**Hand-over after the visit: disinfection spraying robot**

The customer is a facilities contractor that disinfects stations, clinics and shopping halls overnight. It wants a mobile indoor robot that fogs disinfectant while it drives and, in empty rooms, shines UV-C to both sides. We expect 150 a year.

**Size and mass**
- At most 550 mm long, 550 mm wide and 1,550 mm high over everything that sticks out.
- It must turn on the spot inside a 650 mm circle.
- At most 80 kg dry.

**Work**
- 13 kg of liquid aboard when full. At least 1.5 litres an hour of fog that hangs in the air, and three hours of it per filling. No fog may be blown at whoever stands at the operating screen.
- At least 40 W of UV-C lamps to each side. They stock T8 tubes, 437 mm long with G13 caps, and want to change them from outside.
- 0.8 m/s, and six hours a charge while driving and either fogging or shining.

**Surroundings**
- Hard floors, sometimes wet, with dips of 8 mm and ramps of 5%.
- Stairs and escalators: it must not go over an edge.
- People may walk in. The lamps must go out when somebody comes within 3 m or opens the filling side, and stay out until an operator restarts them.
- After an emergency stop, one person must be able to push it away.
- Agents are dilute hydrogen peroxide and hypochlorous acid. The outside is wiped down daily.

**Must fit**
- Their charging docks: two contacts, 60 mm apart and 160 mm above the floor, 29 V.

We are a medium-sized equipment builder with machining, sheet-metal, fabrication, printing and assembly shops. Outside suppliers cover castings, all the usual plastics and rubber processes, extrusions, forgings, springs, coatings and electronics.

The designer's answer:

**What the halls ask of it**

I plan with 71 kg dry and 13 kg of liquid, so 84 kg or 824 N. On a 5% ramp the weight pulls back with 41 N. Accelerating at 0.5 m/s² takes 42 N, and rolling at 2% takes 16 N. The drive must therefore give about 99 N. The machine is tall and narrow, so heavy things belong low.

**Turning in its own footprint**

Two driven wheels stand in the middle of the length, with a castor near each corner. The farthest point from the axle's middle is the charging socket, at 288 mm, so the turning circle is 576 mm. With the driven axle 150 mm further back, the front corner would swing at 404 mm and need over 800 mm.

The wheels are 170 mm hub motors without gears. Each needs 99 N × 0.085 m / 2 = 4.2 N m, against 5.5 rated and 12 peak. At 90 rpm they give 0.8 m/s. A coaxial gearmotor about 120 mm long loses, because only 72 mm lie between tyre and battery.

If the robot leans on one wheel, the shaft may carry all 824 N, 33 mm from the arm. That gives 27 N m and about 100 MPa at its flat. The 6002 bearings have a static rating near 2.8 kN.

**Grip without lifting the front**

Six wheels on a rigid base would leave the driven ones hanging over a dip. Each motor therefore sits on a milled aluminium swing arm under a coil spring: about 3.1 N/mm × 40 mm = 124 N. With the weight of arm and wheel, some 159 N reach the floor. On a wet floor, with friction assumed at 0.25, that allows a stop at 0.78 m/s² even at 92 kg; with 35 mm and 145 N it would be 0.71.

The arm drops 10 mm but rises only 1 mm to a hard buffer. A leaning robot then stands on the 350 mm wheel track instead of the narrower castors.

The pivot lies 44 mm above the floor and 108 mm ahead of the axle, so 44/108 = 0.41 of the drive force lifts the body. At axle height it would be 0.79. At rated torque that is 53 N instead of 102 N.

**Liquid low, fog high**

The tank stands on the base deck, with the fog chamber above it, so the chamber drains back by itself. A tank 0.6 m higher could feed by gravity, but 11.7 kg moved that far raises the loaded centre of gravity by about 80 mm.

Six ultrasonic discs make 2 litres an hour from 110 W. Compressed-air nozzles need a compressor, and even 400 W would want 2,400 Wh in six hours.

A pump fills the chamber, and a standpipe holds the level and returns the surplus. A fan drives the fog up a 63 mm riser to three nozzles: left, right and rear. None points over the screen. The fan draws through its own slots in the rear door, away from the electronics.

**Light that people must not meet**

Two 25 W tubes lie in a recess on each side, behind wire guards that unscrew from outside. The recess is polished stainless steel. Aluminium reflects UV-C better, but these agents attack it.

The lamp relay hangs on the door switch, four presence sensors and six thermal arrays in series, so a broken wire also puts the lamps out. A self-holding relay keeps them out until restart.

The presence sensors are passive infrared and may miss somebody who keeps still; the arrays see still people too, but only 55° to either side. One in each corner would leave a gap 1.1 m deep beside the lamps. A third on each side, next to the lamp frame, cuts it to 0.18 m, too little to hide a person. Between the corner arrays, gaps 0.8 m deep in front and 1.1 m deep behind remain. One more array in the middle of each end must close them.

**Edges and touches**

Four distance sensors look down through the chassis, 30° from plumb. The floor is 94 mm away along the beam, and the contact opens beyond 140 mm, so at a drop of (140 − 94) × cos 30° = 40 mm.

At 0.1 m/s a stop at 0.78 m/s² takes 6.4 mm, against an estimated lead of about 30 mm before the wheels while the castors trail. Just after a turn on the spot or a run in reverse, a front castor still points ahead and leaves none, so the larger base must carry the front sensors further forward. At 0.8 m/s it takes over 400 mm. Full speed therefore depends on the depth camera and on a map that shows every stair; otherwise the robot creeps.

A map can be wrong, though, and an escalator's level first steps hide its drop from the camera. A reader under the chassis therefore opens the wheel driver's forward limit loop over a magnetic strip, and holds it open until an operator restarts the robot. Down a wet 5% ramp only 0.78 − 0.49 = 0.29 m/s² are left, so a stop from 0.8 m/s takes 1.1 m. The strips must lie 2 m before each edge.

The bumper's 9 mm of travel likewise serves only at creeping speed, and on a wet floor the stop uses nearly all of it. Down a wet 5% ramp it would take 0.1² / (2 × 0.29) = 17 mm, so there the robot must creep at 0.05 m/s, which needs 4.3 mm. At full speed a safety-rated laser scanner must take the lidar's place, on a lower shelf, and stop it short of people.

**Skin, frame and plastics for 150 a year**

Dies and injection moulds don't suit this volume. The skin is 1.5 mm steel, laser cut, bent and powder coated, with bend radii of one thickness and clinch nuts for threads. A formed plastic cabinet would embrittle beside the lamps.

Two welded ladders of 20 mm square tube carry shelf, electronics and cap, so hatch and door bear none of their load.

Tank and head are rotomoulded HDPE with 4 mm walls. Foam pads take up the tank's scatter of about 1%. The chamber is welded from PP pipe and plate. Plinth and air intake are printed in PA12.

**Power and cables**

The battery is 25.6 V and 50 Ah, or 1,280 Wh, and sits between the wheels. Battery, hub motors, driver, lidar, computer, ballasts, pump, valve, fan, atomiser and castors are bought.

Motor leads leave through the hollow shafts. Cables rise through two grommets in the deck, outside the drip tray, to an electronics tray behind the front hatch. The antenna stands on the cap under the plastic plinth, because the steel skin would shut it in.

The emergency stop cuts the drives and lets the wheel brakes fall in. Once the stop button is twisted out, a sprung key on the cap lifts them while it is held, so one person can push.

**Building it and looking after it**

Chassis, suspension, battery and deck come first, then base covers, tank, frame and electronics. The cabinet is lowered over them with its lamps fitted, and cap and head follow as one.

The fog unit is built and leak-tested aside and slides in through the rear door. To remove it, loosen the hump hose's two clips, push the hose up the riser, unplug three hoses and one connector, and undo two screws. Filler and drain cock are behind the same door.

**Check against the brief**

- Volume, 150 a year: met; no piece of our own design needs a die or an injection mould.
- Size: met, 490 long, 462 wide and 1,400 mm high, over nozzles and bumper. The larger base may take up to 550 each way.
- Turning circle: met, 576 mm. The larger base comes close to 650 mm and must be measured.
- Dry mass: to be weighed. The sum of the pieces is 71 kg. With 2 kg more battery, about 5 kg more sheet in the larger base and some 1 kg for the scanner it comes to 79 kg, of 80 allowed.
- Liquid, 13 kg: not met by every tank. The drawn one gives 13.2 kg, but a moulding 1% small each way holds 0.35 litres less, so tank and frame must grow 10 mm longer with the base. The tank takes 11.7 litres and the chamber about 1.5, and reaching that total means topping up while the chamber is full. A tank 15 mm shorter would hold 0.66 litres less (15 × 232 × 190 mm up to the filler's lip) and miss the 13 kg by about 0.5.
- Fog: 2 litres an hour by the atomiser's rating. Output, droplets and throw are to be tested.
- Fogging per filling: 11.7 − 1.1 unreachable − 1.5 in the chamber = 9.1 litres, or 4.5 hours, to be tested with the fog rate.
- Fog away from the screen: no nozzle points forward; drift is to be tested.
- Lamps: met, 50 W a side, changed from outside.
- Speed: missed until the laser scanner is in. The motors give 0.8 m/s, but among people the robot may only creep. The wheel driver stands where the scanner's lower shelf must go, so places for both must be worked out in the larger base.
- Six hours: missed if the 15% reserve is kept. 1,280 Wh / 205 W is 6.2 hours to empty, but 5.3 hours to the return point. The battery needs 60 Ah, so about 2 kg more and a larger bay, to be laid out with the larger base: 1,536 Wh × 0.85 / 205 W = 6.4 hours. The 205 W is an estimate, and scanner and added weight raise it, so a full run must confirm the six.
- Dips of 8 mm: the driven wheels follow them, with 10 mm of drop. Whether the 50 mm castors climb out of a sharp-edged one is to be tested.
- Ramps of 5%: the torque suffices, also after the changes, when 79 + 13 = 92 kg need 4.6 N m a wheel. Grip on wet stone is to be tested, as only about 318 N press on the driven wheels. At a friction of 0.25 they pull 89 N: enough for a steady climb (63 N), but not for 0.5 m/s² (109 N), so the driver must accelerate more gently there.
- Edges: missed just after a turn on the spot or a run in reverse, until the front sensors sit further forward. Otherwise to be tested at creeping speed, above all down a wet ramp, where the slope takes most of the 0.78 m/s². At full speed camera and map are only software, so strips and reader must stop it; that is to be tested too, and the robot may serve no hall before its strips lie.
- Lamp cut-out: missed for somebody who keeps still within 0.8 m in front or 1.1 m behind, until the two end arrays are in. Otherwise to be tested at 3 m. Somebody lying within 1 m of the robot is below the thermal arrays' view, and the presence sensors may miss anybody who keeps still, so this stays open until lower arrays watch the floor there, and rooms must still be checked.
- Pushing after a stop: met, with about 63 N up a 5% ramp, once the stop button is twisted out, with the main key on, the release key held and charge in the battery.
- Agents: the liquid meets PP, HDPE, PTFE, silicone, EPDM, stainless steel and the ceramic discs. A soak test of these and of the coated skin is due, also of the aluminium rivets, sonar cans and lamp caps outside. Daily wiping isn't shown: a wet-cloth test must tell whether speaker holes and vents need covers.
- Dock: met, contacts 60 mm apart at 160 mm, and 29 V suits the battery's eight cells at 3.6 V each. The rear nozzle reaches 22 mm beyond them, so a wall must stand further back; whether yours do is still to be asked.

The main weakness is tipping. I estimate that a steady push of about 80 N on the head upsets the dry robot. The spare 60 mm of length and 88 mm of width must go into a larger base with a wider track and castors further apart, all its corners cut back so that it still turns inside 650 mm. It tips first over the castors, so that gives about 80 × 181 / 151 = 96 N. The push test must then show whether the head has to come down too.

The model that follows doesn't have the larger base yet, nor the 60 Ah battery, the longer tank and the laser scanner that go into it, nor the thermal arrays low down and in the middle of front and rear. We'll release no robot without them: battery and tank are for your six hours and 13 kg, base, scanner and arrays keep people safe.

design.py (build123d, millimetres) builds the pieces and their assembly, and ends with product, the parts list, where each made piece names the folder of its shop programs. Its other words: bodies: what moves as one, the first standing still; joins: how the copies of a body hold; joints: a tree, each at 0 in the pose drawn; stops: copies that meet at the end of a range; followers: pushed along until they touch; rolls: how it runs on the floor; springs: their two ends; cables: drawn only; order: each copy with the way it comes from, and how far; show: about six seconds of the product at work; along: threaded on before the wire is fixed; slings: cloth or cord fast to two bodies; yearly: how many are made in a year; spec: the ratings, loads, sizes and flows of such a product; drives: what moves each axis; tools: tool points with their payload. Part 1 of 6:

FILE: design.py
"""Fog and UV-C disinfection robot. x forward, y to its left, z up; the origin lies on the floor under the drive axle."""

import math

from build123d import *


# Plan of base and cabinet
HALF_L, HALF_W = 215, 220
FRONT_CUT_X, FRONT_CUT_Y = 85, 92  # front chamfers
REAR_CUT = 44  # rear chamfers
SKIN = 1.5  # sheet of all covers; every bend has an inner radius of one thickness
PLATE = 2  # sheet of the light brackets
HEAVY = 3  # sheet of deck and suspension
CLEAR = {2: 2.4, 3: 3.4, 4: 4.5, 5: 5.5, 6: 6.6, 8: 9}  # clearance holes, ISO 273
PITCH = {2: 0.4, 3: 0.5, 4: 0.7, 5: 0.8, 6: 1, 8: 1.25}
STUD_HOLE = {3: 5, 6: 8}  # over a weld stud's flange
CLINCH = {3: 4.2, 4: 5.4, 5: 6.4, 6: 8.7}  # holes for clinch nuts and standoffs, which give sheet its threads

# Base
CHASSIS_Z, CHASSIS_T = 70, 4
CHASSIS_TOP = CHASSIS_Z + CHASSIS_T
DECK_Z = 272
DECK_TOP = DECK_Z + HEAVY
BASE_TOP = 277
SEAM, SHELL_PLAY = 0.5, 0.6  # the play leaves room for coat and bending between cabinet and flanges
SLOT_LOW, SLOT_HIGH, SLOT_END = 210, 242, 109  # lidar slot
PILLAR_D, PILLAR_THREAD = 16, 18
PILLARS = [(x, s * 189) for x in (105, -158) for s in (-1, 1)]
LUG_W, LUG_LEG, LUG_HOLE = 18, 18, 11  # angle lugs inside the covers
HEAD_LUG_X, HEAD_LUG_Y, HEAD_LUG_Z = -146, 155, DECK_Z - LUG_HOLE  # the upper screws lie level, so that no cover is pinched between chassis and deck
GROMMET_X, GROMMET_Y, GROMMET_HOLE, GROMMET_BORE = 74, 176, 35, 28
CHASSIS_WINDOW = (130, 140)  # to save mass
DECK_FLANGE_X, DECK_FLANGE_H = (-135, 80), 25
SILL_HALF, SILL_H, SEAL_GAP, SEAL_T, SEAL_W = 130, 27, 2.8, 4, 14  # the door squeezes soft foam on sill and header by 30%

# Wheels and suspension
WHEEL_D, WHEEL_W, TRACK = 170, 45, 350
AXLE_Z = WHEEL_D / 2
AXLE_D, AXLE_FLAT = 15, 6  # hub motor's shaft, and its flat from the axis
WELL_HALF, WELL_PLAY = 92, 5  # wheel opening
ARM_Y, ARM_W = 126, 32
PIVOT_X, PIVOT_UP, PIVOT_D, PIVOT_PLAY = 108, -41, 10, 0.03  # from the axle; so low that only 0.4 of the drive force lifts the body
ARM_NOSE, ARM_TOP, ARM_FOOT, ARM_SEAT = 13, 22, -5, 23
ARM_CRANK, ARM_R, ARM_WINDOW = (28, 30), 7, (-30, 80)  # foot and back fall from here at 45 degrees, through a window in the chassis
TAIL_END, TAIL_UNDER, BUFFER_X = -56, 14, -45
ARM_DROOP, ARM_RISE = 5.5, 0.5  # a wheel follows a dip of 10, but meets its hard buffer after 1 of rise: the robot leans on its track, not on the castors
BUSH_OD, BUSH_L, BUSH_FLANGE, BUSH_T = 12, 10, 18, 1
CLEVIS_L, CLEVIS_GAP = 28, ARM_W + 2 * BUSH_T + 0.8
DOWEL_D, DOWEL_L, DOWEL_STEP = 4, 8, 16  # two spring pins set each clevis, and with it the toe, before it is welded
CLIP_D, CLIP_T = 8, 1  # DIN 6799 8
AXLE_CAP_L, AXLE_CAP_T, AXLE_BOLTS, AXLE_THREAD = 42, 8, (26, 16), 13
SPRING_OD, SPRING_WIRE, SPRING_COILS, SPRING_FREE, SPRING_L = 30, 2.5, 6, 110, 70  # 124 N as fitted: the castors keep 60% of the weight, and stay down at rated torque
SPRING_PILOT_D, SPRING_POCKET_D, SPRING_POCKET = 24, 48, 5
SPRING_Z = AXLE_Z + ARM_TOP - SPRING_POCKET
SEAT_D, SEAT_T, SEAT_PILOT, SEAT_STEM_D, SEAT_L = 30, 4, 8, 15, 58
SEAT_THREADS = (14, 12)
BUFFER_D, BUFFER_H = 15, 10
TOWER_L, TOWER_T, TOWER_Y, TOWER_FOOT, TOWER_REACH = 124, CHASSIS_T, 103, 26, 38  # spring bracket
TOWER_UNDER = SPRING_Z + SPRING_L + SEAT_T
TOWER_BOLTS = [(x, TOWER_Y - 13) for x in (-45, 45)]
TOWER_WINDOW = (24, 56)  # for the motor's lead
TIE_AT, TIE_HOLE, TIE_STEP, MOTOR_LEAD = (46, 44), 4.5, 10, 6  # a cable tie grips the lead on the bracket
CASTORS = [(x, s * y) for x, y in ((174, 100), (-174, 125)) for s in (-1, 1)]
CASTOR_D, CASTOR_W, CASTOR_PLATE, CASTOR_BOLTS, CASTOR_TRAIL = 50, 20, 60, 48, 23

# Battery, driver and lidar
BATTERY, BATTERY_X = (270, 160, 175), -40
PAD, PAD_SET = (120, 40, 8), 6  # foam round the battery, free and squeezed
BATTERY_Z = CHASSIS_TOP + PAD_SET
STRAP_X, STRAP_W, STRAP_PLAY, STRAP_BOLT_Y = -40, 40, 1, 128
STRAP_H = BATTERY_Z + BATTERY[2] + PAD_SET - TOWER_UNDER - TOWER_T
STOP_H, STOP_FOOT, STOP_BOLT, STOP_W, STOP_BOLT_Y = 56, 26, 16, 130, 45
BULKHEAD_X = BATTERY_X + BATTERY[0] / 2 + PAD_SET
BULKHEAD_W, LIDAR_SHELF = 154, 86
LIDAR_X, LIDAR_Z, LIDAR_D, LIDAR_H, LIDAR_BOLTS = 150, 196, 70, 41, 40
DRIVER, DRIVER_Z, DRIVER_BOLTS = (150, 90, 30), 136, (138, 70)

# Drop sensors: one in each corner of the chassis looks steeply down through a window, clear of the castor's swing, at the floor ahead of castor and drive wheel
DROP_FRONT, DROP_REAR, DROP_TILT, DROP_SPLAY = (155, 160), (-185, 174), 30, 20  # tilted from plumb toward the robot's end, and splayed outward
DROP_L, DROP_BRACKET_W, DROP_FOOT, DROP_ARM, DROP_WINDOW = 30, 22, 14, 16, 22  # the sensor goes in from below, and its lens lies sheltered above the window
DROP_Z = CHASSIS_TOP + DROP_ARM * math.sin(math.radians(DROP_TILT))
READER_AT, READER_D, READER_H, READER_L = (165, 0), 30, 30, 14  # it hangs between the front castors, 40 above the magnetic strips

# Bumper: its switches open within 1.6 of travel, and the quick stop from 0.1 m/s takes 6.4 on a wet floor
BUMPER_LOW, BUMPER_H, BUMPER_TRAVEL, BUMPER_RUBBER = 87, 35, 9, 4
BUMPER_Z = BUMPER_LOW + BUMPER_H / 2
RUBBER_CHANNEL, RUBBER_GROOVE = (2.6, 8), 0.5
PIN_Y, PIN_D, PIN_PLAY, PIN_HEAD_D, PIN_HEAD_L = 100, 8, 0.1, 12, 22  # so far apart that a knock at a corner slides the nearer pin by 6
PIN_NECK_D, PIN_NECK = 6.5, (4, 18)  # a neck in the head, whose rear flank is a cam of 45 degrees; pressed home, its shoulder is still 2.5 from the roller
PIN_FLAT, PIN_FLAT_PLAY = 5, 0.2  # the head's flat keeps the pin from turning under its screw
SPIGOT_D, SPIGOT_PLAY, BAR_FLOAT, KEY_HOLE = 5, 0.6, 0.4, 3  # the bar rocks on its pins
GUIDE_X, GUIDE_L, GUIDE_W, GUIDE_H = 172, 25, 34, 40  # it stands between a castor's nuts
GUIDE_TAIL, GUIDE_BOLTS, SINK_D = 45, [(12.5, 0), (-25, 0)], 9.4  # its screws are sunk above the castor's plate
GUIDE_TAIL_H = BUMPER_Z - CHASSIS_TOP - PIN_FLAT - PIN_FLAT_PLAY
PIN_L = HALF_L + BUMPER_TRAVEL + HEAVY - GUIDE_X
SPIGOT_L = HEAVY + BAR_FLOAT
PIN_THREAD, GUIDE_THREAD, TAIL_THREAD = 10, 13.5, 9
SWITCH_T, SWITCH_BOLTS, LEVER_HINGE, ROLLER_AT, ROLLER_D = 6.4, 9.5, (-8.6, 7.6), (16, 3.4), 4.8  # microswitch 20 x 10 with a roller lever
SWITCH_PLATE, SWITCH_PLATE_AT, TAIL_BOLTS = (44, 18), (-23, -16), [(-6, -12), (-40, -12)]
SWITCH_SET = 1.2  # such switches differ by 0.8 each way: the plate slides in slots until its switch clicks, and 0.4 more
LEVER_FREE, LEVER_HELD, LEVER_STOP = 12.5, 3.5, 2  # the cam holds it shut, midway between switching and its stop
ROLLER_LEAD = 1  # at rest the roller stands this far over the cam's edge
PUSH_OD, PUSH_WIRE, PUSH_COILS, PUSH_FREE = 11, 0.9, 7, 35  # bumper spring
PUSH_L = PIN_L - HEAVY - GUIDE_L

# Rear of the base
CONTACT_Y, CONTACT_Z, CONTACT_D, CONTACT_H, CONTACT_STEM = 30, 160, 28, 10, 32  # they stand 3 prouder than the socket
COLLAR_D, COLLAR_L, COLLAR_PITCH = 12, 18, 1  # a nut on this collar holds the contact in its block; the terminal is clamped on the collar's end, metal to metal
TERMINAL_T, TERMINAL_L, TERMINAL_AXIS, CONE_WASHER = 0.8, 21.5, 2, (14, 6.4, 1.5)  # ring terminal M6, and DIN 6796 pressed flat
CONTACT_BLOCK, CONTACT_BOLTS, CONTACT_HOLE = (136, 40, 12), 116, 24
DOCK_EYE_Z, DOCK_EYE_L = 196, 14  # receiver for the dock's beacon
SOCKET_U, SOCKET_Z = 158, 103  # capped charging socket
KEY_U, KEY_Z = 110, 180  # key switch
SPEAKER_U, SPEAKER_Z, SPEAKER_BOLTS = -120, 165, 46
VENT_L, VENT_W, VENT_STEP = 50, 4, 10
BASE_VENT_Z = 230

# Sensors in the skin
SONAR_STEP, SONAR_D, SMALL_SONAR_D, SONAR_STUDS = 20, 16, 11, 54
SONAR_HIGH, SONAR_SIDE_Z = 260, 165
PRESENCE_Z, PRESENCE_D, PRESENCE_LENS = 782, 20, 9  # each dome sees 80 degrees to either side, so two cover a lamp window from 230 out
THERMAL_X, THERMAL_Z = 106, 745  # a thermal array under each presence sensor and one beside each lamp frame: each sees 55 degrees to either side, so three cover a side from 190 out
EYE_Z, EYE_D = 352, 10
CAMERA_U, CAMERA_Z, CAMERA_WINDOW, CAMERA_STUDS = -10, 656, (60, 20), 104

# Cabinet, hatch and door
CABINET_LOW = BASE_TOP + SEAM
CABINET_HIGH, CABINET_RAMP, CABINET_FRONT_HIGH = 958, 945, 802  # inside the cap
CABINET_SCREW_X, CABINET_SCREW_Z, TIE_SCREW_Z = (-107, 49), 285, 946
HATCH_LOW, HATCH_HIGH, HATCH_EDGE, HATCH_R, HATCH_GAP = 380, 697, -24, 20, 1  # the edge from the chamfer's middle
HATCH_SCREW_U, HATCH_SCREW_Z = -9, 681
HATCH_SONAR_U, HATCH_SONAR_Z, FRONT_SONAR_Z = 26, 655, 529
TAB_W, TAB_L, TAB_HOLE, TONGUE_U, HATCH_REST_U = 20, 44, 12, 80, 15
DOOR_HALF, DOOR_GAP, DOOR_LOW, DOOR_HIGH, DOOR_FLANGE = 150, 1.5, 279, 931, 14
HINGE_Y, HINGE_Z, DOOR_SWING = DOOR_HALF - DOOR_GAP / 2, (400, 810), 110
HINGE_L, HINGE_W, HINGE_T, HINGE_K, HINGE_HOLES = 50, 30, 1.1, 4.6, (8.8, 17)
LOCK_U, LOCK_Z, LOCK_GRIP = DOOR_HALF - 27, 560, 16.2  # cam lock 19 x 16
DOOR_VENTS = [(0, 350, 3, 5), (40, 860, 2, 5)]  # middle, height, columns and rows
REED_U, REED_Z, REED_STEP = 90, 907, 14
STAY_D, STAY_EYE, STAY_EYE_T, STAY_ENDS, STAY_DROP = 2, 9, 2.4, ((0, 920), (-30, 895)), 100  # a lanyard from header to door ends the swing and spares the hinges

# Lamps
LAMP_Z, FRAME, FRAME_R, WINDOW = 653, (206, 518), 8, (166, 474)
FRAME_STUDS = (190, 220)
PAN_T, PAN_DEPTH, PAN_BACK, PAN_FLANGE = 1, 60, 144, 21
TUBE_L, TUBE_D, TUBE_STEP, TUBE_DEPTH, TUBE_CAP = 437, 26, 68, 28.5, 20  # T8, 25 W
G13_PITCH, G13_PIN, G13_L = 12.7, 2.4, 7
HOLDER_D, HOLDER_H = 30, 18
GUARD_WIRE, GUARD_R, GUARD_STEP, GUARD_ROD_AT = 3, 27, 193, (15, 65, 115, 165)
GUARD_FOOT_W, GUARD_BOLT = 8, (18, 12)  # a key passes between tube and rods, so the guard comes off from outside
GUARD_SET = 0.04  # the rods sink into the hoops as they are welded
GUARD_LEG = PAN_DEPTH - TUBE_DEPTH - SKIN
GUARD_ROD_L = 2 * GUARD_STEP + 2 * GUARD_WIRE
BALLAST, BALLAST_Y, BALLAST_Z, BALLAST_BOLTS = (92, 30, 24), 108, (450, 630), 82  # behind the hatch

# Cap and screen
CAP_TOP, CAP_LOW, CAP_PROUD, SLOPE = 966, 933, 5, 30
KNEE_X, KNEE_LOW, NOSE_LOW = 116, 903, 780
BEZEL, BEZEL_R, GLASS, GLASS_R = (250, 166, 3), 6, (208, 136), 3.5
BEZEL_RIM, BEZEL_RIM_R, BEZEL_LIP = (238, 154, 12), 5, 2
GASKET_T, BEZEL_LIFT = 2, 1.4  # foam under the bezel, free and squeezed
DISPLAY, DISPLAY_R, DISPLAY_PLAY = (216, 142), 4, 0.6
SCREEN, SCREEN_AT = (198, 112, 2), (0, 5, BEZEL[2] - BEZEL_LIP)  # 9 inch, 16:9
CLAMP_W, CLAMP_HALF, CLAMP_BOLTS, CLAMP_THREAD = 24, 123, (228, 100), 8
STOP_AT, GUARD_CUP_D, GUARD_CUP_H = (-125, -178), 40, 22  # emergency stop; pressed home, its head is still 2 over the cup
RELEASE_AT = (STOP_AT[0], -STOP_AT[1])  # brake release: one hand holds its key over while the other pushes

# Neck and head
NECK_X, NECK_D, HEAD_D, HEAD_WALL = -70, 174, 274, 4
PLINTH, PLINTH_H, PLINTH_R, PLINTH_EDGE, PLINTH_WALL = 214, 31, 24, 4, 3
PLINTH_FOOT, PLINTH_LEAN = 8, 12
ANTENNA_AT, ANTENNA_D, ANTENNA_H, ANTENNA_L = (NECK_X + 80, 0), 30, 15, 14  # it stands outside the steel skin, under the plastic plinth
NECK_Z = CAP_TOP + PLINTH_H
FLANGE, FLANGE_T, FLANGE_R, FLANGE_BLEND, FLANGE_LAND = 196, 10, 14, 4, 0.8
FLARE_Z, BAND_LOW, BAND_HIGH, HEIGHT = 1260, 1302, 1374, 1400
FLARE_R, BAND_R, CROWN_R = 60, 10, 14
NECK_BOLTS, NECK_BOSS_D, INSERT_D, INSERT_DEPTH = 156, 16, 6, 8.2
NECK_SPIGOT, NECK_FOOT_R, NECK_OPENING = 10, 8, 120  # the neck reaches into the plinth
NOZZLE_R, NOZZLE_Z, NOZZLE_RISE, NOZZLE_WAYS = 133, 1330, 28, (90, 180, 270)
BALL_D, SPOUT_D, SPOUT_L, MOUTH_D, MOUTH_L, NOZZLE_BORE = 76, 52, 50, 46, 30, 24
BALL_SEAT_R = BALL_D / 2 + 0.1
NOZZLE_TAIL_D, NOZZLE_TAIL, NOZZLE_THREAD, NOZZLE_PITCH = 32, 114, 16, 1.5
NOZZLE_SLOT = (34, 10, 34)  # deep in the mouth, for the blade that screws it in
PORT_FACE = 102  # from the ball's centre to the manifold
MANIFOLD_D, MANIFOLD_Z, MANIFOLD_H, MANIFOLD_BORE, MANIFOLD_ROOF, MANIFOLD_SEAT = 104, 1235, 70, 50, 8, 15
RISER_D, RISER_WALL, RISER_Z, RISER_LEAD = 63, 3, 896, 1.5  # the air intake slides out under its foot
RISER_L = MANIFOLD_Z + MANIFOLD_SEAT - RISER_Z
RISER_FOOT_D, RISER_FOOT_H, RISER_FOOT_LEAD, RISER_BOLTS = NECK_OPENING - 0.4, 28, 2, 68  # a flange, screwed to the cap, carries riser and manifold and pilots the neck

# Frame
SECTION, SECTION_WALL = 20, 1.5
SLEEVE_D, SLEEVE_WALL, SLEEVE_HOLE = 12, 2.5, 12.1  # welded in and ground flush where a screw goes through a tube
FRAME_X, POST_STEP, FRAME_Y, RAIL_BOLTS = -30, 280, 140, 124
TIE_Z = CAP_TOP - SKIN - PLATE
POST_L, RAIL_L = TIE_Z - DECK_TOP, POST_STEP - SECTION
MID_RAIL_Z, SHELF_TOP, SHELF_L, SHELF_FLANGE, SHELF_SLOT = 607, 622, 240, 27, (174, 60)  # the slot is open to the door, so that the fog unit slides out
TIE_FRONT, TIE_FLANGE, HEADER_H, TIE_WINDOW = 100, 28, 50, 196
TIE_SLOTS = [((-5, s * 182), (170, 44)) for s in (-1, 1)] + [((64, 0), (48, 230))]  # to save mass
TRAY_X = FRAME_X + POST_STEP / 2 + SECTION / 2
TRAY_LOW, TRAY_HIGH, TRAY_FLANGE, TRAY_BOLT_Z = 320, 730, 14, (350, 700)
BOARD, BOARD_R, BOARD_BOLTS, STANDOFF_L = (160, 100, 1.6), 3, (150, 90), 10
POWER_Z, CONTROL_Z, PLUG_H = 395, 503, 7
POWER_PLUGS = {"battery": (-66, -26), "drives": (-66, 6), "work": (-66, 28), "dock": (46, -41), "cord": (46, -27), "key": (14, 31), "stop": (14, 42),
               "release": (-1, 34), "brakes": (-1, 25), "logic": (68, -26), "link": (68, -12), "12 V": (70, 4)}
CONTROL_PLUGS = {"work": (-66, -34), "atomiser": (-53, -22), "lamps": (-53, -10), "pump": (-53, 15), "valve": (-53, 27), "fan": (-53, 39), "logic": (50, -40), "level": (66, -30),
                 "sonars": (66, -18), "hatch": (66, -6), "link": (66, 8), "left presence": (66, 22), "right presence": (34, 41), "door": (-12, 41), "computer": (14, 41)}
TRAY_GROMMET_Y, TRAY_GROMMET_Z, TRAY_GROMMET = 108, 560, (25, 19)
COMPUTER, COMPUTER_Z, COMPUTER_BOLTS, PLUG_L = (150, 100, 38), 668, (166, 50), 40  # 65 stay free under it for plugs
COAX_U, COAX_D = -67, 6.35  # RP-SMA socket in its top, for the antenna

# Fog unit
DRIP, DRIP_X, DRIP_T, DRIP_R, DRIP_CORNER, DRIP_DRAFT = (315, 254, 26), -47.5, 2.8, 6, 16, 5  # sheet of 4, as it thins
RIB, RIB_Y, RIB_DRAFT = (220, 56, 24), 62, 15  # two ribs in the tray's floor carry the tank
DOWNPIPE_AT, DOWNPIPE_Z, DOWNPIPE_D, DOWNPIPE_WALL, DOWNPIPE_HOLE = (-100, 106), 62, 16, 2, 22  # what is spilt runs past the battery to the floor
DOWNPIPE_L, DOWNPIPE_SEAT = DECK_TOP + DRIP_T - DOWNPIPE_Z, 16.25
TANK, TANK_X, TANK_R, TANK_WALL, TANK_SHOULDER = (275, 240, 240), -32.5, 8, 4, 80  # 11.7 l to the filler's lip, and 1.9 l over it for the chamber's 1.5
KEEL_W, KEEL_H = 44, 20  # a sump along the tank's floor leads to the drain cock
TANK_Z = DECK_TOP + RIB[2]
TANK_TOP = TANK_Z + TANK[2]
FILLER_D, FILLER_L, FILLER_ROOT, FILLER_DROP, BREATHER_X = 48, 24, 6, 10, 90
COCK_Z, COCK_D, COCK_OUT, COCK_BORE, COCK_PLUG_D, BOSS_H, BOSS_HOLE = TANK_Z - 1, 18, 11, 7, 13, 8, 17
COCK_HOSE, COCK_HOSE_RUN = (13, 9), (106, 12, 200)  # its hose lies in the tray: across, down and forward
TANK_PAD, TANK_PAD_SET = (120, 24, 15), 10  # foam all round, free and squeezed, takes up the 1% by which the moulding strays
BAND_W, BAND_H = 24, TANK_TOP + TANK_PAD_SET - DECK_TOP - SECTION
PORT_STEP = (64, 138)  # the four ports of chamber and tank
PIPE_HOLE, HOSE_HOLE, HOSE_D, HOSE_BORE = 25, 14, 9, 6
G_QUARTER, G_PITCH = 13.157, 1.337  # G1/4, ISO 228
PP_T, FLOOR_W, FLOOR_BOLTS = 10, 230, 196
SHOULDER_D, SHOULDER_L, SHOULDER_Y, NOTCH_PLAY, NOTCH_LEAD = 8, 12, 80, 0.6, 4  # the floor slides under two shoulder screws, and is screwed down at the door only
CHAMBER_D, CHAMBER_WALL, CHAMBER_H, LID_D, LID_PCD = 200, 5, 180, 248, 228
CORD, LID_RING_D, LID_GROOVE, LID_GROOVE_W = 3, 205, 2.3, 4  # O-ring 205 x 3, squeezed 23%
WASHER_T, WASHER_SET = 2, 1.6  # EPDM under atomiser, pump and valve, free and squeezed
CHAMBER_Z, CHAMBER_SINK = SHELF_TOP + PP_T, 2
LID_Z = CHAMBER_Z + CHAMBER_H
ATOMISER_D, ATOMISER_H, LIQUID_OVER = 116, 30, 36  # the discs lie 4 deeper, and the weir adds 2
STANDPIPE_D, STANDPIPE_WALL, STANDPIPE_Z = 16, 2, 590
OVERFLOW_D, OVERFLOW_BORE, OVERFLOW_L, OVERFLOW_ON = 20, 15.5, 250, 20  # its hose ends under the liquid, so that no fog gets into the tank
STANDPIPE_L = CHAMBER_Z + ATOMISER_H + LIQUID_OVER - STANDPIPE_Z
FAN_X, FAN, FAN_T, FAN_BOLTS, FAN_SEAT = 22, 80, 25, 71.5, 88  # the seat takes the screws, so that none pierces the lid
INTAKE, INTAKE_Y, INTAKE_WALL, INTAKE_R = (62, 32), 80, 2, 10  # the fan breathes through slots of its own in the door, so that no mist is drawn over the boards
INTAKE_RIM, INTAKE_SLOT, INTAKE_ROWS = 6, (58, 8), 3
INTAKE_SEAL_T, INTAKE_SEAL_SET = 5, 3.6  # foam between its mouth and the door, free and squeezed; the lock's ramp draws in the difference
INTAKE_Z, INTAKE_L = LID_Z + 2 * PP_T + FAN_T, FAN_X + HALF_L - SKIN - INTAKE_SEAL_SET
DUCT_D, DUCT_WALL, DUCT_L, BAFFLE_Z, BAFFLE_W, BAFFLE_T = 75, 3, 110, 775, 90, 3
OUTLET_L, HUMP_L, HUMP_WALL, HUMP_H, HUMP_CUFF = 60, 60, 4, 6, 18  # a hump hose takes up 3 of offset between outlet and riser, and slides up the riser to free the fog unit
HUMP_D, HUMP_Z, HUMP_CLIP_W = RISER_D + 2 * HUMP_WALL, LID_Z + OUTLET_L - HUMP_CUFF, 12
WELD_PLAY = 0.2  # pipes and neck are scraped to this fit before they are welded
UNIT_L, UNIT_PORT, BARB_L, HOSE_CLIP_W = 34, 10, 14, 6  # pump and valve under the chamber
HOSE_COUPLING, OVERFLOW_COUPLING = (20, 8, 4), (26, 14, 10)  # quick couplings: body, plug and bore
COUPLING_L, COUPLING_IN, COUPLING_RIM, COUPLING_STEM, UNPLUG = 16, 11, 3, 8, 14  # each hose is pushed down in its grommet, and stays on the tank
FOG_SOCKET, FOG_SOCKET_AT, FOG_SOCKET_STUDS = (32, 22, 20), (-122, -114.5), 44  # the fog unit's leads end in one plug, under the shelf at the door
UNIT_STEM, BACK_NUT, BACK_NUT_POCKET = 12, (17, 5), 28  # they are set square in plain holes, and drawn onto their washers by sunk nuts
PROBE_L = 220
SUCTION_L, DRAIN_L, FILL_L = 250, 60, 85  # the fill hose ends over the liquid, so that none runs back

X, Y, Z = Vector(1, 0, 0), Vector(0, 1, 0), Vector(0, 0, 1)
ON = (Align.CENTER, Align.CENTER, Align.MIN)
UNDER = (Align.CENTER, Align.CENTER, Align.MAX)
REAR_RIGHT, RIGHT, FRONT_RIGHT, FRONT, FRONT_LEFT, LEFT, REAR_LEFT, REAR = range(8)
CHAMFERS = ((FRONT_RIGHT, 1), (FRONT_LEFT, -1))  # each with the way along it that leads to the front


def sin(degrees):
    return math.sin(math.radians(degrees))


def cos(degrees):
    return math.cos(math.radians(degrees))


def tan(degrees):
    return math.tan(math.radians(degrees))


def grid(dx, dy, x=0, y=0):
    """The four corners of a hole pattern."""
    return [(x + i * dx / 2, y + j * dy / 2) for i in (-1, 1) for j in (-1, 1)]


def spot(point, z_dir, x_dir=None):
    return Location(Plane(origin=point, x_dir=x_dir, z_dir=z_dir))


def shifted(points, by, closed=False):
    """A polyline moved to its left, with mitred corners."""
    points = [Vector(p) for p in points]
    lefts = [Z.cross((b - a).normalized()) for a, b in zip(points, points[1:] + points[:closed])]
    pairs = zip(lefts[-1:] + lefts, lefts) if closed else zip(lefts[:1] + lefts, lefts + lefts[-1:])
    return [tuple(p + (a + b) * by / (1 + a.dot(b)))[:2] for p, (a, b) in zip(points, pairs)]


def outline(inset=0):
    """The eight corners of the plan, anticlockwise from the rear right."""
    right = [(-HALF_L, REAR_CUT - HALF_W), (REAR_CUT - HALF_L, -HALF_W), (HALF_L - FRONT_CUT_X, -HALF_W), (HALF_L, FRONT_CUT_Y - HALF_W)]
    return shifted(right + [(x, -y) for x, y in right[::-1]], inset, closed=True)


def side(k, datum=0, inset=0):
    """The outer face of side k: x along it from its middle, y the height above the floor, z outward. datum: the height of the piece's origin."""
    a, b = Vector(outline(inset)[k]), Vector(outline(inset)[(k + 1) % 8])
    return Plane((a + b) / 2 - Z * datum, b - a, (b - a).cross(Z))


def on_side(k, u, height, out=0):
    return Location(side(k)) * Pos(u, height, out)


def section(points, t, plane=Plane.XY):
    """The section of a bent sheet that lies to the left of a polyline."""
    ways = [Vector(b) - Vector(a) for a, b in zip(points, points[1:])]
    left = [a.cross(b).Z > 0 for a, b in zip(ways, ways[1:])]
    with BuildSketch(plane) as sketch:
        with BuildLine():
            FilletPolyline(points, radius=[2 * t if turn else t for turn in left])
            FilletPolyline(far := shifted(points, t), radius=[t if turn else 2 * t for turn in left])
            Line(points[0], far[0])
            Line(points[-1], far[-1])
        make_face()
    return sketch.sketch


def panel(plane, points, t):
    """A flat of sheet under the plane."""
    with BuildSketch(plane) as sketch:
        Polygon(*points, align=None)
    extrude(sketch.sketch, amount=t, dir=-plane.z_dir)


def fold(plane, a, b, angle, t):
    """A bend on the edge a to b of the flat under the plane, which lies to the edge's left; a positive angle bends down. Gives the next flat's plane, with y away from the bend."""
    a, b, up = plane.from_local_coords(a), plane.from_local_coords(b), plane.z_dir
    axis = Axis(a + up * (-2 * t if angle > 0 else t), (b - a) * math.copysign(1, angle))
    revolve(Face(Wire.make_polygon([a, b, b - up * t, a - up * t])), axis, abs(angle))
    turned = Vertex((a + b) / 2).rotate(axis, abs(angle))
    return Plane(Vector(turned), a - b, up.rotate(Axis((0, 0, 0), axis.direction), abs(angle)))


def flange(plane, a, b, height, t, way=1):
    """A square flange of this height over the sheet's outer face, down (1) or up (-1)."""
    face, half = fold(plane, a, b, 90 * way, t), math.dist(a, b) / 2
    panel(face, [(-half, 0), (half, 0), (half, height - 2 * t), (-half, height - 2 * t)], t)


def holes(plane, points, d, depth=None):
    """Holes through the sheet at the plane, or of this depth under it."""
    with BuildSketch(plane) as sketch:
        with Locations(*points):
            Circle(d / 2)
    extrude(sketch.sketch, amount=depth or 2 * HEAVY, dir=-plane.z_dir, both=not depth, mode=Mode.SUBTRACT)


def tapped(places, d, depth):
    """Blind holes under the places: the thread to this depth, and the tap drill three pitches on."""
    core = (d - PITCH[d]) / 2
    bottom = depth + 3 * PITCH[d]
    tool = turned([(0, 0), (d / 2, 0), (d / 2, -depth), (core, -depth), (core, -bottom), (0, -bottom - core / tan(59))])
    add([place * tool for place in places], mode=Mode.SUBTRACT)


def turned(profile):
    """The body that a profile of (radius, z) sweeps about z."""
    with BuildPart() as body:
        with BuildSketch(Plane.XZ):
            Polygon(*profile, align=None)
        revolve(axis=Axis.Z)
    return body.part


def ring(outer, inner, low, high):
    return turned([(inner / 2, low), (outer / 2, low), (outer / 2, high), (inner / 2, high)])


def vents(plane, u, height, columns, rows, size=(VENT_L, VENT_W)):
    with BuildSketch(plane) as slots:
        with Locations((u, height)):
            with GridLocations(size[0] + VENT_STEP, VENT_STEP, columns, rows):
                SlotOverall(*size)
    extrude(slots.sketch, amount=HEAVY, both=True, mode=Mode.SUBTRACT)


SIDE_X = (outline()[1][0] + outline()[2][0]) / 2  # middle of the side faces
CHAMFER_L = math.hypot(FRONT_CUT_X, FRONT_CUT_Y)
RIDGE_X, NOSE_X = outline(-CAP_PROUD)[2][0], HALF_L + CAP_PROUD  # the cap's slope runs between them
SLOPE_L = (NOSE_X - RIDGE_X) / sin(SLOPE)
BOARD_BOLT_AT = [(i * BOARD_BOLTS[0] / 2, j * BOARD_BOLTS[1] / 2) for i in (-1, 0, 1) for j in (-1, 1)]
RAIL_BOLT_AT = grid(RAIL_BOLTS, 2 * FRAME_Y, FRAME_X)
FLOOR_BOLT_AT, SHOULDER_AT = grid(FLOOR_BOLTS, FLOOR_BOLTS)[:2], grid(FLOOR_BOLTS, 2 * SHOULDER_Y)[2:]  # from the chamber's axis
STANDPIPE_AT, FILL_AT, DRAIN_AT, PROBE_AT = [grid(*PORT_STEP)[k] for k in (1, 0, 2, 3)]  # from the chamber's axis
BASE_SONARS = [(RIGHT, -SIDE_X, SONAR_SIDE_Z), (LEFT, SIDE_X, SONAR_SIDE_Z), *[(k, 0, SONAR_HIGH) for k in (FRONT_RIGHT, FRONT, FRONT_LEFT)]]
REAR_SONAR = (REAR, 0, SONAR_HIGH)
HATCH_SONARS = [*[(k, way * HATCH_SONAR_U, HATCH_SONAR_Z) for k, way in CHAMFERS], (FRONT, 0, FRONT_SONAR_Z)]
FOOT_LUGS = [(RIGHT, -110), (RIGHT, 136), (FRONT, 0), (LEFT, -136), (LEFT, 110), (REAR, -60), (REAR, 60)]
SLOT_LUGS = [(FRONT_RIGHT, -20), (FRONT, -108), (FRONT, 108), (FRONT_LEFT, 20)]
DROPS = [Pos(x, s * y, DROP_Z) * Rot(0, 0, s * way) for (x, y), way in ((DROP_FRONT, DROP_SPLAY), (DROP_REAR, 180 - DROP_SPLAY)) for s in (1, -1)]
DROP_FACE = Plane.XY.rotated((0, 180 - DROP_TILT, 0))  # on the bracket, with z along the beam
DROP_WINDOW_AT = [tuple((place * Pos((DROP_Z - CHASSIS_Z - CHASSIS_T / 2) * tan(DROP_TILT), 0, 0)).position)[:2] for place in DROPS]
ROLLER = Vector(LEVER_HINGE) + Vector(ROLLER_AT).rotate(Axis.Z, LEVER_HELD)
SWITCH_AT = (ROLLER_LEAD - PIN_NECK[1] - ROLLER.X, -PIN_HEAD_D / 2 - math.sqrt((ROLLER_D / 2) ** 2 - ROLLER_LEAD**2) - ROLLER.Y)  # on the guide's tail
GUARD_LEG_AT, GUARD_BOLT_AT = grid(2 * GUARD_R, 2 * GUARD_STEP), grid(2 * GUARD_BOLT[0], 2 * (GUARD_STEP - GUARD_BOLT[1]))  # from the tube's middle
GUARD_FOOT_L = math.dist(GUARD_LEG_AT[0], GUARD_BOLT_AT[0])


def lug_holes(lugs):
    return [tuple(on_side(k, u, 0, -SKIN - LUG_HOLE).position)[:2] for k, u in lugs]


def slope_plane(datum=0):
    """The top of the cap's slope: x to the left, y up the slope, from its middle."""
    return Plane(((RIDGE_X + NOSE_X) / 2, 0, CAP_TOP - datum - SLOPE_L * cos(SLOPE) / 2), Y, (cos(SLOPE), 0, sin(SLOPE)))


def nozzle_place(way, datum=0):
    """The centre of a nozzle's ball, from the neck's axis, with z along the nozzle."""
    return Rot(0, 0, way) * Pos(NOZZLE_R, 0, NOZZLE_Z - datum) * Rot(0, 90 - NOZZLE_RISE, 0)


# Skin

def sonar_holes(sonars, d, datum):
    for k, u, height in sonars:
        holes(side(k, datum), [(u + s * SONAR_STEP / 2, height) for s in (-1, 1)], d + 0.4)


def make_front_cover():
    corners, end = outline(), outline(SKIN)[1][0] + SEAM / 2
    with BuildPart() as cover:
        extrude(section([(end, -HALF_W), *corners[2:6], (end, HALF_W)], SKIN), amount=BASE_TOP - CHASSIS_Z, dir=Z)
        with BuildSketch(Plane.XZ):  # lidar slot
            with Locations((SLOT_END, SLOT_LOW - CHASSIS_Z)):
                RectangleRounded(HALF_L, SLOT_HIGH - SLOT_LOW, 2, align=Align.MIN)
        extrude(amount=2 * HALF_W, both=True, mode=Mode.SUBTRACT)
        sonar_holes(BASE_SONARS, SONAR_D, CHASSIS_Z)
        holes(side(FRONT, CHASSIS_Z), [(s * PIN_Y, BUMPER_Z) for s in (-1, 1)], PUSH_OD + 3)
    return cover.part


def make_rear_cover():
    inner, face = outline(SKIN), side(REAR, CHASSIS_Z)
    ends = shifted([inner[6], inner[7], inner[0], inner[1]], -SKIN)
    with BuildPart() as cover:
        extrude(section(ends, SKIN), amount=BASE_TOP - CHASSIS_Z, dir=Z)
        holes(face, [(SOCKET_U, SOCKET_Z)], 16.2)  # GX16 socket
        holes(face, [(KEY_U, KEY_Z)], 19.2)
        holes(face, [(0, DOCK_EYE_Z)], 12.2)
        sonar_holes([REAR_SONAR], SONAR_D, CHASSIS_Z)
        holes(face, [(s * HEAD_LUG_Y, HEAD_LUG_Z) for s in (-1, 1)], CLEAR[5])  # wide, for the lugs' scatter
        holes(face, [(s * CONTACT_Y, CONTACT_Z) for s in (-1, 1)], CONTACT_HOLE)
        holes(face, [(s * CONTACT_BOLTS / 2, CONTACT_Z) for s in (-1, 1)], CLEAR[4])
        holes(face, [(SPEAKER_U + r * cos(a), SPEAKER_Z + r * sin(a)) for r, step in ((0, 360), (9, 60), (18, 30)) for a in range(0, 360, step)], 5)
        vents(face, 0, BASE_VENT_Z, 2, 4)
    return cover.part


def make_slot_floor():
    corners = outline(SKIN + 0.3)
    back = SLOT_END + 6
    with BuildPart() as floor:
        with BuildSketch():
            Polygon((back, corners[2][1]), *corners[2:6], (back, corners[5][1]), align=None)
            fillet(vertices(), 3)
            with Locations((LIDAR_X - LIDAR_D / 2, 0)):  # it slides on round the lidar
                SlotCenterToCenter(LIDAR_D, LIDAR_D + 8, mode=Mode.SUBTRACT)
        extrude(amount=SKIN)
        holes(Plane.XY, lug_holes(SLOT_LUGS), CLEAR[4])
    return floor.part


def bumper_line(proud):
    """The bumper's front line, with the ends square to the chamfers."""
    return shifted(outline()[2:6], -proud)


def make_bumper_bar():
    with BuildPart() as bar:
        extrude(section(bumper_line(BUMPER_TRAVEL + HEAVY), HEAVY), amount=BUMPER_H, dir=Z)
        holes(Plane.YZ.offset(HALF_L + BUMPER_TRAVEL), [(s * PIN_Y, BUMPER_H / 2) for s in (-1, 1)], SPIGOT_D + SPIGOT_PLAY)
    return bar.part


def make_bumper_rubber():
    t, half = BUMPER_RUBBER, BUMPER_H / 2
    with BuildPart() as rubber:
        with BuildLine() as path:
            FilletPolyline(bumper_line(BUMPER_TRAVEL + HEAVY), radius=2 * HEAVY)
        with BuildSketch(Plane(path.line @ 0 + Z * half, (path.line % 0).cross(Z), -(path.line % 0))) as profile:
            Rectangle(t, BUMPER_H, align=(Align.MIN, Align.CENTER))
            fillet(vertices().group_by(Axis.X)[-1], t - 1)
            Rectangle(*RUBBER_CHANNEL, align=(Align.MIN, Align.CENTER), mode=Mode.SUBTRACT)  # for the screw heads
            with Locations((t + 3 - RUBBER_GROOVE, 0)):
                Circle(3, mode=Mode.SUBTRACT)
        sweep(profile.sketch, path.line)
        holes(Plane.YZ.offset(HALF_L + BUMPER_TRAVEL + HEAVY + t), [(s * PIN_Y, half) for s in (-1, 1)], KEY_HOLE, t)  # punched for the screws' key
    return rubber.part


def ramp(datum, inset, start, end, way):
    """Cuts a wall away above (1) or below (-1) a line that falls along both front chamfers and runs level across the front."""
    half = math.dist(*outline(inset)[2:4]) / 2 - SKIN
    far = end + way * HALF_W
    for k, s in CHAMFERS:
        with BuildSketch(side(k, datum, inset)) as sketch:
            Polygon(*[(s * u, z) for u, z in ((-half, start), (half, end), (half + 30, end), (half + 30, far), (-half, far))], align=None)
        extrude(sketch.sketch, amount=10, both=True, mode=Mode.SUBTRACT)
    with BuildSketch(side(FRONT, datum, inset)) as sketch:
        with Locations((0, (end + far) / 2)):
            Rectangle(2 * (HALF_W - FRONT_CUT_Y) - 8, HALF_W)
    extrude(sketch.sketch, amount=10, both=True, mode=Mode.SUBTRACT)


def hatch_room(datum, gap):
    """The hatch's outline, square to each of its three faces."""
    high, middle = HATCH_HIGH - HATCH_LOW - 2 * gap, (HATCH_HIGH + HATCH_LOW) / 2
    with BuildPart() as room:
        for k, s in CHAMFERS:
            with BuildSketch(side(k, datum)):
                with Locations((s * (HATCH_EDGE + gap + CHAMFER_L / 2), middle)):
                    RectangleRounded(CHAMFER_L, high, HATCH_R - gap)
            extrude(amount=10, both=True)
        with BuildSketch(side(FRONT, datum)):
            with Locations((0, middle)):
                Rectangle(2 * (HALF_W - FRONT_CUT_Y), high)
        extrude(amount=10, both=True)
    return room.part


def make_cabinet():
    corners, low = outline(), CABINET_LOW
    jamb = [(LOCK_GRIP - HALF_L, -DOOR_HALF), (-HALF_L, -DOOR_HALF)]
    with BuildPart() as cabinet:
        extrude(section([*jamb, *corners, *[(x, -y) for x, y in jamb[::-1]]], SKIN), amount=CABINET_HIGH - low, dir=Z)
        ramp(low, 0, CABINET_RAMP, CABINET_FRONT_HIGH, 1)
        add(hatch_room(low, 0), mode=Mode.SUBTRACT)
        with BuildSketch(side(RIGHT, low), side(LEFT, low)):  # lamp windows
            with Locations((0, LAMP_Z)):
                RectangleRounded(WINDOW[0] + 2, WINDOW[1] + 1, 1)
                with GridLocations(*FRAME_STUDS, 2, 3):
                    Circle(STUD_HOLE[3] / 2)
        extrude(amount=HEAVY, both=True, mode=Mode.SUBTRACT)
        for k, s in ((RIGHT, 1), (LEFT, -1)):
            holes(side(k, low), [(s * (x - SIDE_X), z) for x in CABINET_SCREW_X for z in (CABINET_SCREW_Z, TIE_SCREW_Z)], CLEAR[4])
            holes(side(k, low), [(s * (THERMAL_X - SIDE_X), THERMAL_Z)], 16.2)
        for k in (REAR_RIGHT, FRONT_RIGHT, FRONT_LEFT, REAR_LEFT):
            holes(side(k, low), [(0, PRESENCE_Z), (0, THERMAL_Z)], 16.2)
        holes(side(FRONT, low), [(0, EYE_Z)], 8.2)
        holes(side(REAR, low), [(-HINGE_Y - HINGE_HOLES[0], z + s * HINGE_HOLES[1]) for z in HINGE_Z for s in (-1, 1)], 3.3)
    return cabinet.part


def make_hatch():
    low = HATCH_LOW + HATCH_GAP
    with BuildPart() as hatch:
        extrude(section(outline()[2:6], SKIN), amount=HATCH_HIGH - low, dir=Z)
        add(hatch_room(low, HATCH_GAP), mode=Mode.INTERSECT)
        sonar_holes(HATCH_SONARS, SMALL_SONAR_D, low)
        for k, s in CHAMFERS:
            holes(side(k, low), [(s * HATCH_SCREW_U, HATCH_SCREW_Z)], CLEAR[3])
        with BuildSketch(side(FRONT, low)):
            with Locations((CAMERA_U, CAMERA_Z)):
                RectangleRounded(CAMERA_WINDOW[0] + 0.6, CAMERA_WINDOW[1] + 0.6, 2)
        extrude(amount=HEAVY, both=True, mode=Mode.SUBTRACT)
    return hatch.part


def make_door():
    half, face = DOOR_HALF - DOOR_GAP, Plane((0, 0, -DOOR_LOW), -Y, -X)
    with BuildPart() as door:
        extrude(section([(DOOR_FLANGE, half), (0, half), (0, -half), (DOOR_FLANGE, -half)], SKIN), amount=DOOR_HIGH - DOOR_LOW, dir=Z)
        holes(face, [(HINGE_HOLES[0] - HINGE_Y, z + s * HINGE_HOLES[1]) for z in HINGE_Z for s in (-1, 1)] + [STAY_ENDS[1]], 3.3)
        with BuildSketch(face):  # cam lock: 19.2 with flats 16.2
            with Locations((LOCK_U, LOCK_Z)):
                Circle(19.2 / 2)
                Rectangle(20, 16.2, mode=Mode.INTERSECT)
        extrude(amount=HEAVY, both=True, mode=Mode.SUBTRACT)
        for field in DOOR_VENTS:
            vents(face, *field)
        vents(face, -INTAKE_Y, INTAKE_Z + INTAKE[1] / 2, 1, INTAKE_ROWS, INTAKE_SLOT)
    return door.part


def make_cap_skirt():
    corners, top = outline(-CAP_PROUD), CAP_TOP - SKIN
    ends = [tuple(Vector(corners[k]) + (Vector(corners[j]) - Vector(corners[k])).normalized() * (SKIN + SEAM))[:2] for k, j in ((0, 1), (7, 6))]
    nose = CAP_TOP - SLOPE_L * cos(SLOPE) - SKIN / sin(SLOPE)
    step = RIDGE_X - 2 * SKIN
    with BuildPart() as skirt:
        extrude(section([ends[0], *corners[1:7], ends[1]], SKIN), amount=top - NOSE_LOW, dir=Z)
        with BuildSketch(Plane((0, 0, -NOSE_LOW), X, -Y)):
            Polygon((-2 * HALF_L, NOSE_LOW), (step, NOSE_LOW), (step, KNEE_LOW), (KNEE_X, CAP_LOW), (-2 * HALF_L, CAP_LOW), align=None)
            with Locations((step, top - 2 * SKIN - SEAM)):  # relief under the top's bend
                Rectangle(HALF_L, 10, align=Align.MIN)
        extrude(amount=2 * HALF_W, both=True, mode=Mode.SUBTRACT)
        for k, s in CHAMFERS:
            with BuildSketch(side(k, NOSE_LOW, -CAP_PROUD)):
                with Locations((-s * (math.dist(*corners[2:4]) / 2 - SKIN + 10), NOSE_LOW)):
                    Rectangle(20, 2 * (KNEE_LOW - NOSE_LOW))
            extrude(amount=10, both=True, mode=Mode.SUBTRACT)
        ramp(NOSE_LOW, -CAP_PROUD, KNEE_LOW, NOSE_LOW, -1)
        ramp(NOSE_LOW, -CAP_PROUD, top - 2 * SKIN - SEAM, nose, 1)
    return skirt.part


def make_cap_top():
    corners, back = outline(-CAP_PROUD), 2 * SKIN
    wide, narrow, rear = corners[5][1], corners[4][1], corners[7][1] - back
    ridge = RIDGE_X - back * tan((90 - SLOPE) / 2)
    run = SLOPE_L - (RIDGE_X - ridge) + SKIN / tan(SLOPE)
    edge = [(back - NOSE_X, rear), (back - NOSE_X, -rear)]
    with BuildPart() as top:
        panel(Plane.XY, [*edge, (edge[1][0], -rear - 2 * back), corners[1], (ridge, -wide), (ridge, wide), corners[6], (edge[0][0], rear + 2 * back)], SKIN)
        flange(Plane.XY, *edge, CAP_TOP - CAP_LOW, SKIN)
        slope = fold(Plane.XY, (ridge, -wide), (ridge, wide), 90 - SLOPE, SKIN)
        panel(slope, [(-wide, 0), (wide, 0), (narrow, run), (-narrow, run)], SKIN)
        with BuildSketch(slope_plane(CAP_TOP)):
            RectangleRounded(BEZEL_RIM[0] + 0.6, BEZEL_RIM[1] + 0.6, 4)
        extrude(amount=HEAVY, both=True, mode=Mode.SUBTRACT)
        holes(Plane.XY, [(NECK_X, 0)], RISER_D + 3)
        holes(Plane.XY, grid(NECK_BOLTS, NECK_BOLTS, NECK_X) + grid(RISER_BOLTS, RISER_BOLTS, NECK_X), CLEAR[5])
        holes(Plane.XY, [STOP_AT], 16.2)
        holes(Plane.XY, [RELEASE_AT], 19.2)
        holes(Plane.XY, [ANTENNA_AT], 12.2)
    return top.part

def make_bezel():
    with BuildPart() as bezel:
        with BuildSketch():
            RectangleRounded(*BEZEL[:2], BEZEL_R)
        extrude(amount=BEZEL[2])
        chamfer(edges().group_by(Axis.Z)[-1], 1)
        with BuildSketch():
            RectangleRounded(*BEZEL_RIM[:2], BEZEL_RIM_R)
        extrude(amount=-BEZEL_RIM[2])
        with BuildSketch(Plane.XY.offset(BEZEL[2] - BEZEL_LIP)):  # the display's bed
            RectangleRounded(DISPLAY[0] + DISPLAY_PLAY, DISPLAY[1] + DISPLAY_PLAY, DISPLAY_R)
        extrude(amount=-2 * BEZEL_RIM[2], mode=Mode.SUBTRACT)
        with BuildSketch():
            RectangleRounded(*GLASS, GLASS_R)
        extrude(amount=BEZEL[2], mode=Mode.SUBTRACT)
        tapped([spot((x, y, -BEZEL_RIM[2]), -Z) for x, y in grid(*CLAMP_BOLTS)], 3, CLAMP_THREAD)
    return bezel.part


def make_screen_gasket():
    with BuildPart() as gasket:
        with BuildSketch():
            RectangleRounded(BEZEL[0] - 1, BEZEL[1] - 1, BEZEL_R - 0.5)
            RectangleRounded(*BEZEL_RIM[:2], BEZEL_RIM_R, mode=Mode.SUBTRACT)
        extrude(amount=GASKET_T)
    return gasket.part


def plinth_body(wall):
    """An upright foot, and sides that lean in to the neck's flange."""
    with BuildPart() as body:
        with BuildSketch():
            RectangleRounded(PLINTH - 2 * wall, PLINTH - 2 * wall, PLINTH_R - wall)
        extrude(amount=PLINTH_FOOT)
        extrude(faces().sort_by(Axis.Z)[-1], amount=PLINTH_H - PLINTH_FOOT - wall, taper=PLINTH_LEAN)
        fillet(edges().group_by(Axis.Z)[-1], PLINTH_EDGE - wall)
    return body.part


def make_plinth():
    with BuildPart() as plinth:
        add(plinth_body(0))
        add(plinth_body(PLINTH_WALL), mode=Mode.SUBTRACT)
        with GridLocations(NECK_BOLTS, NECK_BOLTS, 2, 2):
            Cylinder(NECK_BOSS_D / 2, PLINTH_H, align=ON)
        top = Plane.XY.offset(PLINTH_H)
        holes(top, grid(NECK_BOLTS, NECK_BOLTS), CLEAR[5], PLINTH_H)
        holes(top, [(0, 0)], NECK_D + 3, PLINTH_H)
    return plinth.part


def make_neck_flange():
    collar = NECK_D / 2 + FLANGE_LAND
    with BuildPart() as foot:
        with BuildSketch():
            RectangleRounded(FLANGE, FLANGE, FLANGE_R)
        extrude(amount=FLANGE_T)
        fillet(edges().group_by(Axis.Z)[-1], FLANGE_BLEND)
        with BuildSketch(Plane.XZ):  # it sweeps up to the neck
            with Locations((0, FLANGE_T)):
                Rectangle(collar + FLANGE_BLEND, FLANGE_BLEND, align=Align.MIN)
            with Locations((collar + FLANGE_BLEND, FLANGE_T + FLANGE_BLEND)):
                Circle(FLANGE_BLEND, mode=Mode.SUBTRACT)
        revolve(axis=Axis.Z)
        holes(Plane.XY.offset(2 * FLANGE_T), [(0, 0)], NECK_D + WELD_PLAY, 2 * FLANGE_T)
        holes(Plane((0, 0, 0), X, -Z), grid(NECK_BOLTS, NECK_BOLTS), INSERT_D, INSERT_DEPTH)
    return foot.part


def head_body(wall):
    """Neck, flare, band and crown, less this much all round; z from the top of the plinth."""
    neck, head = NECK_D / 2, HEAD_D / 2
    line = shifted([(0, -NECK_SPIGOT), (neck, -NECK_SPIGOT), (neck, FLARE_Z - NECK_Z), (head, BAND_LOW - NECK_Z), (head, BAND_HIGH - NECK_Z)], wall)
    rise = HEIGHT - BAND_HIGH
    dome = (head**2 + rise**2) / (2 * rise) - wall
    top = HEIGHT - NECK_Z - wall
    line[-1] = (head - wall, top - dome + math.sqrt(dome**2 - (head - wall) ** 2))
    with BuildPart() as body:
        with BuildSketch(Plane.XZ):
            with BuildLine():
                Polyline((0, top), *line)
                RadiusArc((0, top), line[-1], dome)
            make_face()
            for corner, radius in zip(line[1:], (NECK_FOOT_R - wall, FLARE_R + wall, BAND_R - wall, CROWN_R - wall)):
                fillet(vertices().sort_by_distance(corner)[0], radius)
        revolve(axis=Axis.Z)
    return body.part


def make_head():
    with BuildPart() as seat:  # a ball with a bore of its size that leads out along z
        with BuildSketch(Plane.XZ):
            with Locations((0, BALL_SEAT_R)):
                SlotCenterToCenter(2 * BALL_SEAT_R, 2 * BALL_SEAT_R, rotation=90)
            split(bisect_by=Plane.YZ)
        revolve(axis=Axis.Z)
    with BuildPart() as head:
        add(head_body(0))
        add(head_body(HEAD_WALL), mode=Mode.SUBTRACT)
        holes(Plane.XY, [(0, 0)], NECK_OPENING, NECK_SPIGOT)
        add([nozzle_place(way, NECK_Z) * seat.part for way in NOZZLE_WAYS], mode=Mode.SUBTRACT)
    return head.part


def spout_start():
    """Where the spout's cone leaves the ball, as (radius, z)."""
    reach = math.hypot(SPOUT_D / 2, SPOUT_L)
    angle = math.atan2(SPOUT_L, SPOUT_D / 2) - math.acos(BALL_D / 2 / reach)
    return BALL_D / 2 * math.cos(angle), BALL_D / 2 * math.sin(angle)


def make_nozzle():
    tail, bore = NOZZLE_TAIL_D / 2, NOZZLE_BORE / 2
    root = (tail, -math.sqrt((BALL_D / 2) ** 2 - tail**2))
    with BuildPart() as nozzle:
        with BuildSketch(Plane.XZ):
            with BuildLine():
                Polyline(spout_start(), (SPOUT_D / 2, SPOUT_L), (MOUTH_D / 2, SPOUT_L), (bore, SPOUT_L - MOUTH_L), (bore, -NOZZLE_TAIL), (tail - 1, -NOZZLE_TAIL), (tail, 1 - NOZZLE_TAIL), root)
                ThreePointArc(root, (BALL_D / 2, 0), spout_start())
            make_face()
        revolve(axis=Axis.Z)
        with BuildSketch(Plane.XY.offset(SPOUT_L)):
            SlotOverall(*NOZZLE_SLOT[:2])
        extrude(amount=-NOZZLE_SLOT[2], mode=Mode.SUBTRACT)
    return nozzle.part


def make_lamp_frame():
    with BuildPart() as frame:
        with BuildSketch():
            RectangleRounded(*FRAME, FRAME_R)
            RectangleRounded(*WINDOW, 1, mode=Mode.SUBTRACT)
        extrude(amount=SKIN)
    return frame.part


def make_lamp_pan():
    """Mirror side up; the origin lies in the middle of the window, on the flanges."""
    t, half = PAN_T, WINDOW[1] / 2
    spread = (WINDOW[0] - PAN_BACK) / 2
    lean = math.degrees(math.atan2(PAN_DEPTH, spread))
    inner, outer = t * tan(lean / 2), 2 * t * tan(lean / 2)
    wide, long = PAN_BACK / 2 - inner, half - t
    back = Plane.XY.offset(-PAN_DEPTH)
    with BuildPart() as pan:
        panel(back, [(-wide, -long), (wide, -long), (wide, long), (-wide, long)], t)
        for s in (-1, 1):
            wall, run = fold(back, (s * wide, -s * (long - t)), (s * wide, s * (long - t)), -lean, t), math.hypot(PAN_DEPTH, spread) - inner - outer
            panel(wall, [(t - long, 0), (long - t, 0), (half + t, 3 * t), (half + t, run), (-half - t, run), (-half - t, 3 * t)], t)
            lip = fold(wall, (half + t, run), (-half - t, run), lean, t)
            panel(lip, [(-half - t, 0), (half + t, 0), (half + t, PAN_FLANGE), (-half - t, PAN_FLANGE)], t)
            end, rise = fold(back, (s * (wide - t), s * long), (-s * (wide - t), s * long), -90, t), PAN_DEPTH - t
            panel(end, [(t - wide, 0), (wide - t, 0), (WINDOW[0] / 2 - SEAM, rise), (SEAM - WINDOW[0] / 2, rise)], t)
            holes(end, [(u * TUBE_STEP / 2, rise - TUBE_DEPTH) for u in (-1, 1)], 16.2)
        holes(Plane.XY, [(u * FRAME_STUDS[0] / 2, k * FRAME_STUDS[1]) for u in (-1, 1) for k in (-1, 0, 1)], CLEAR[3])
        holes(back, [(u * TUBE_STEP / 2 + x, y) for u in (-1, 1) for x, y in GUARD_BOLT_AT], CLINCH[3])
    return pan.part
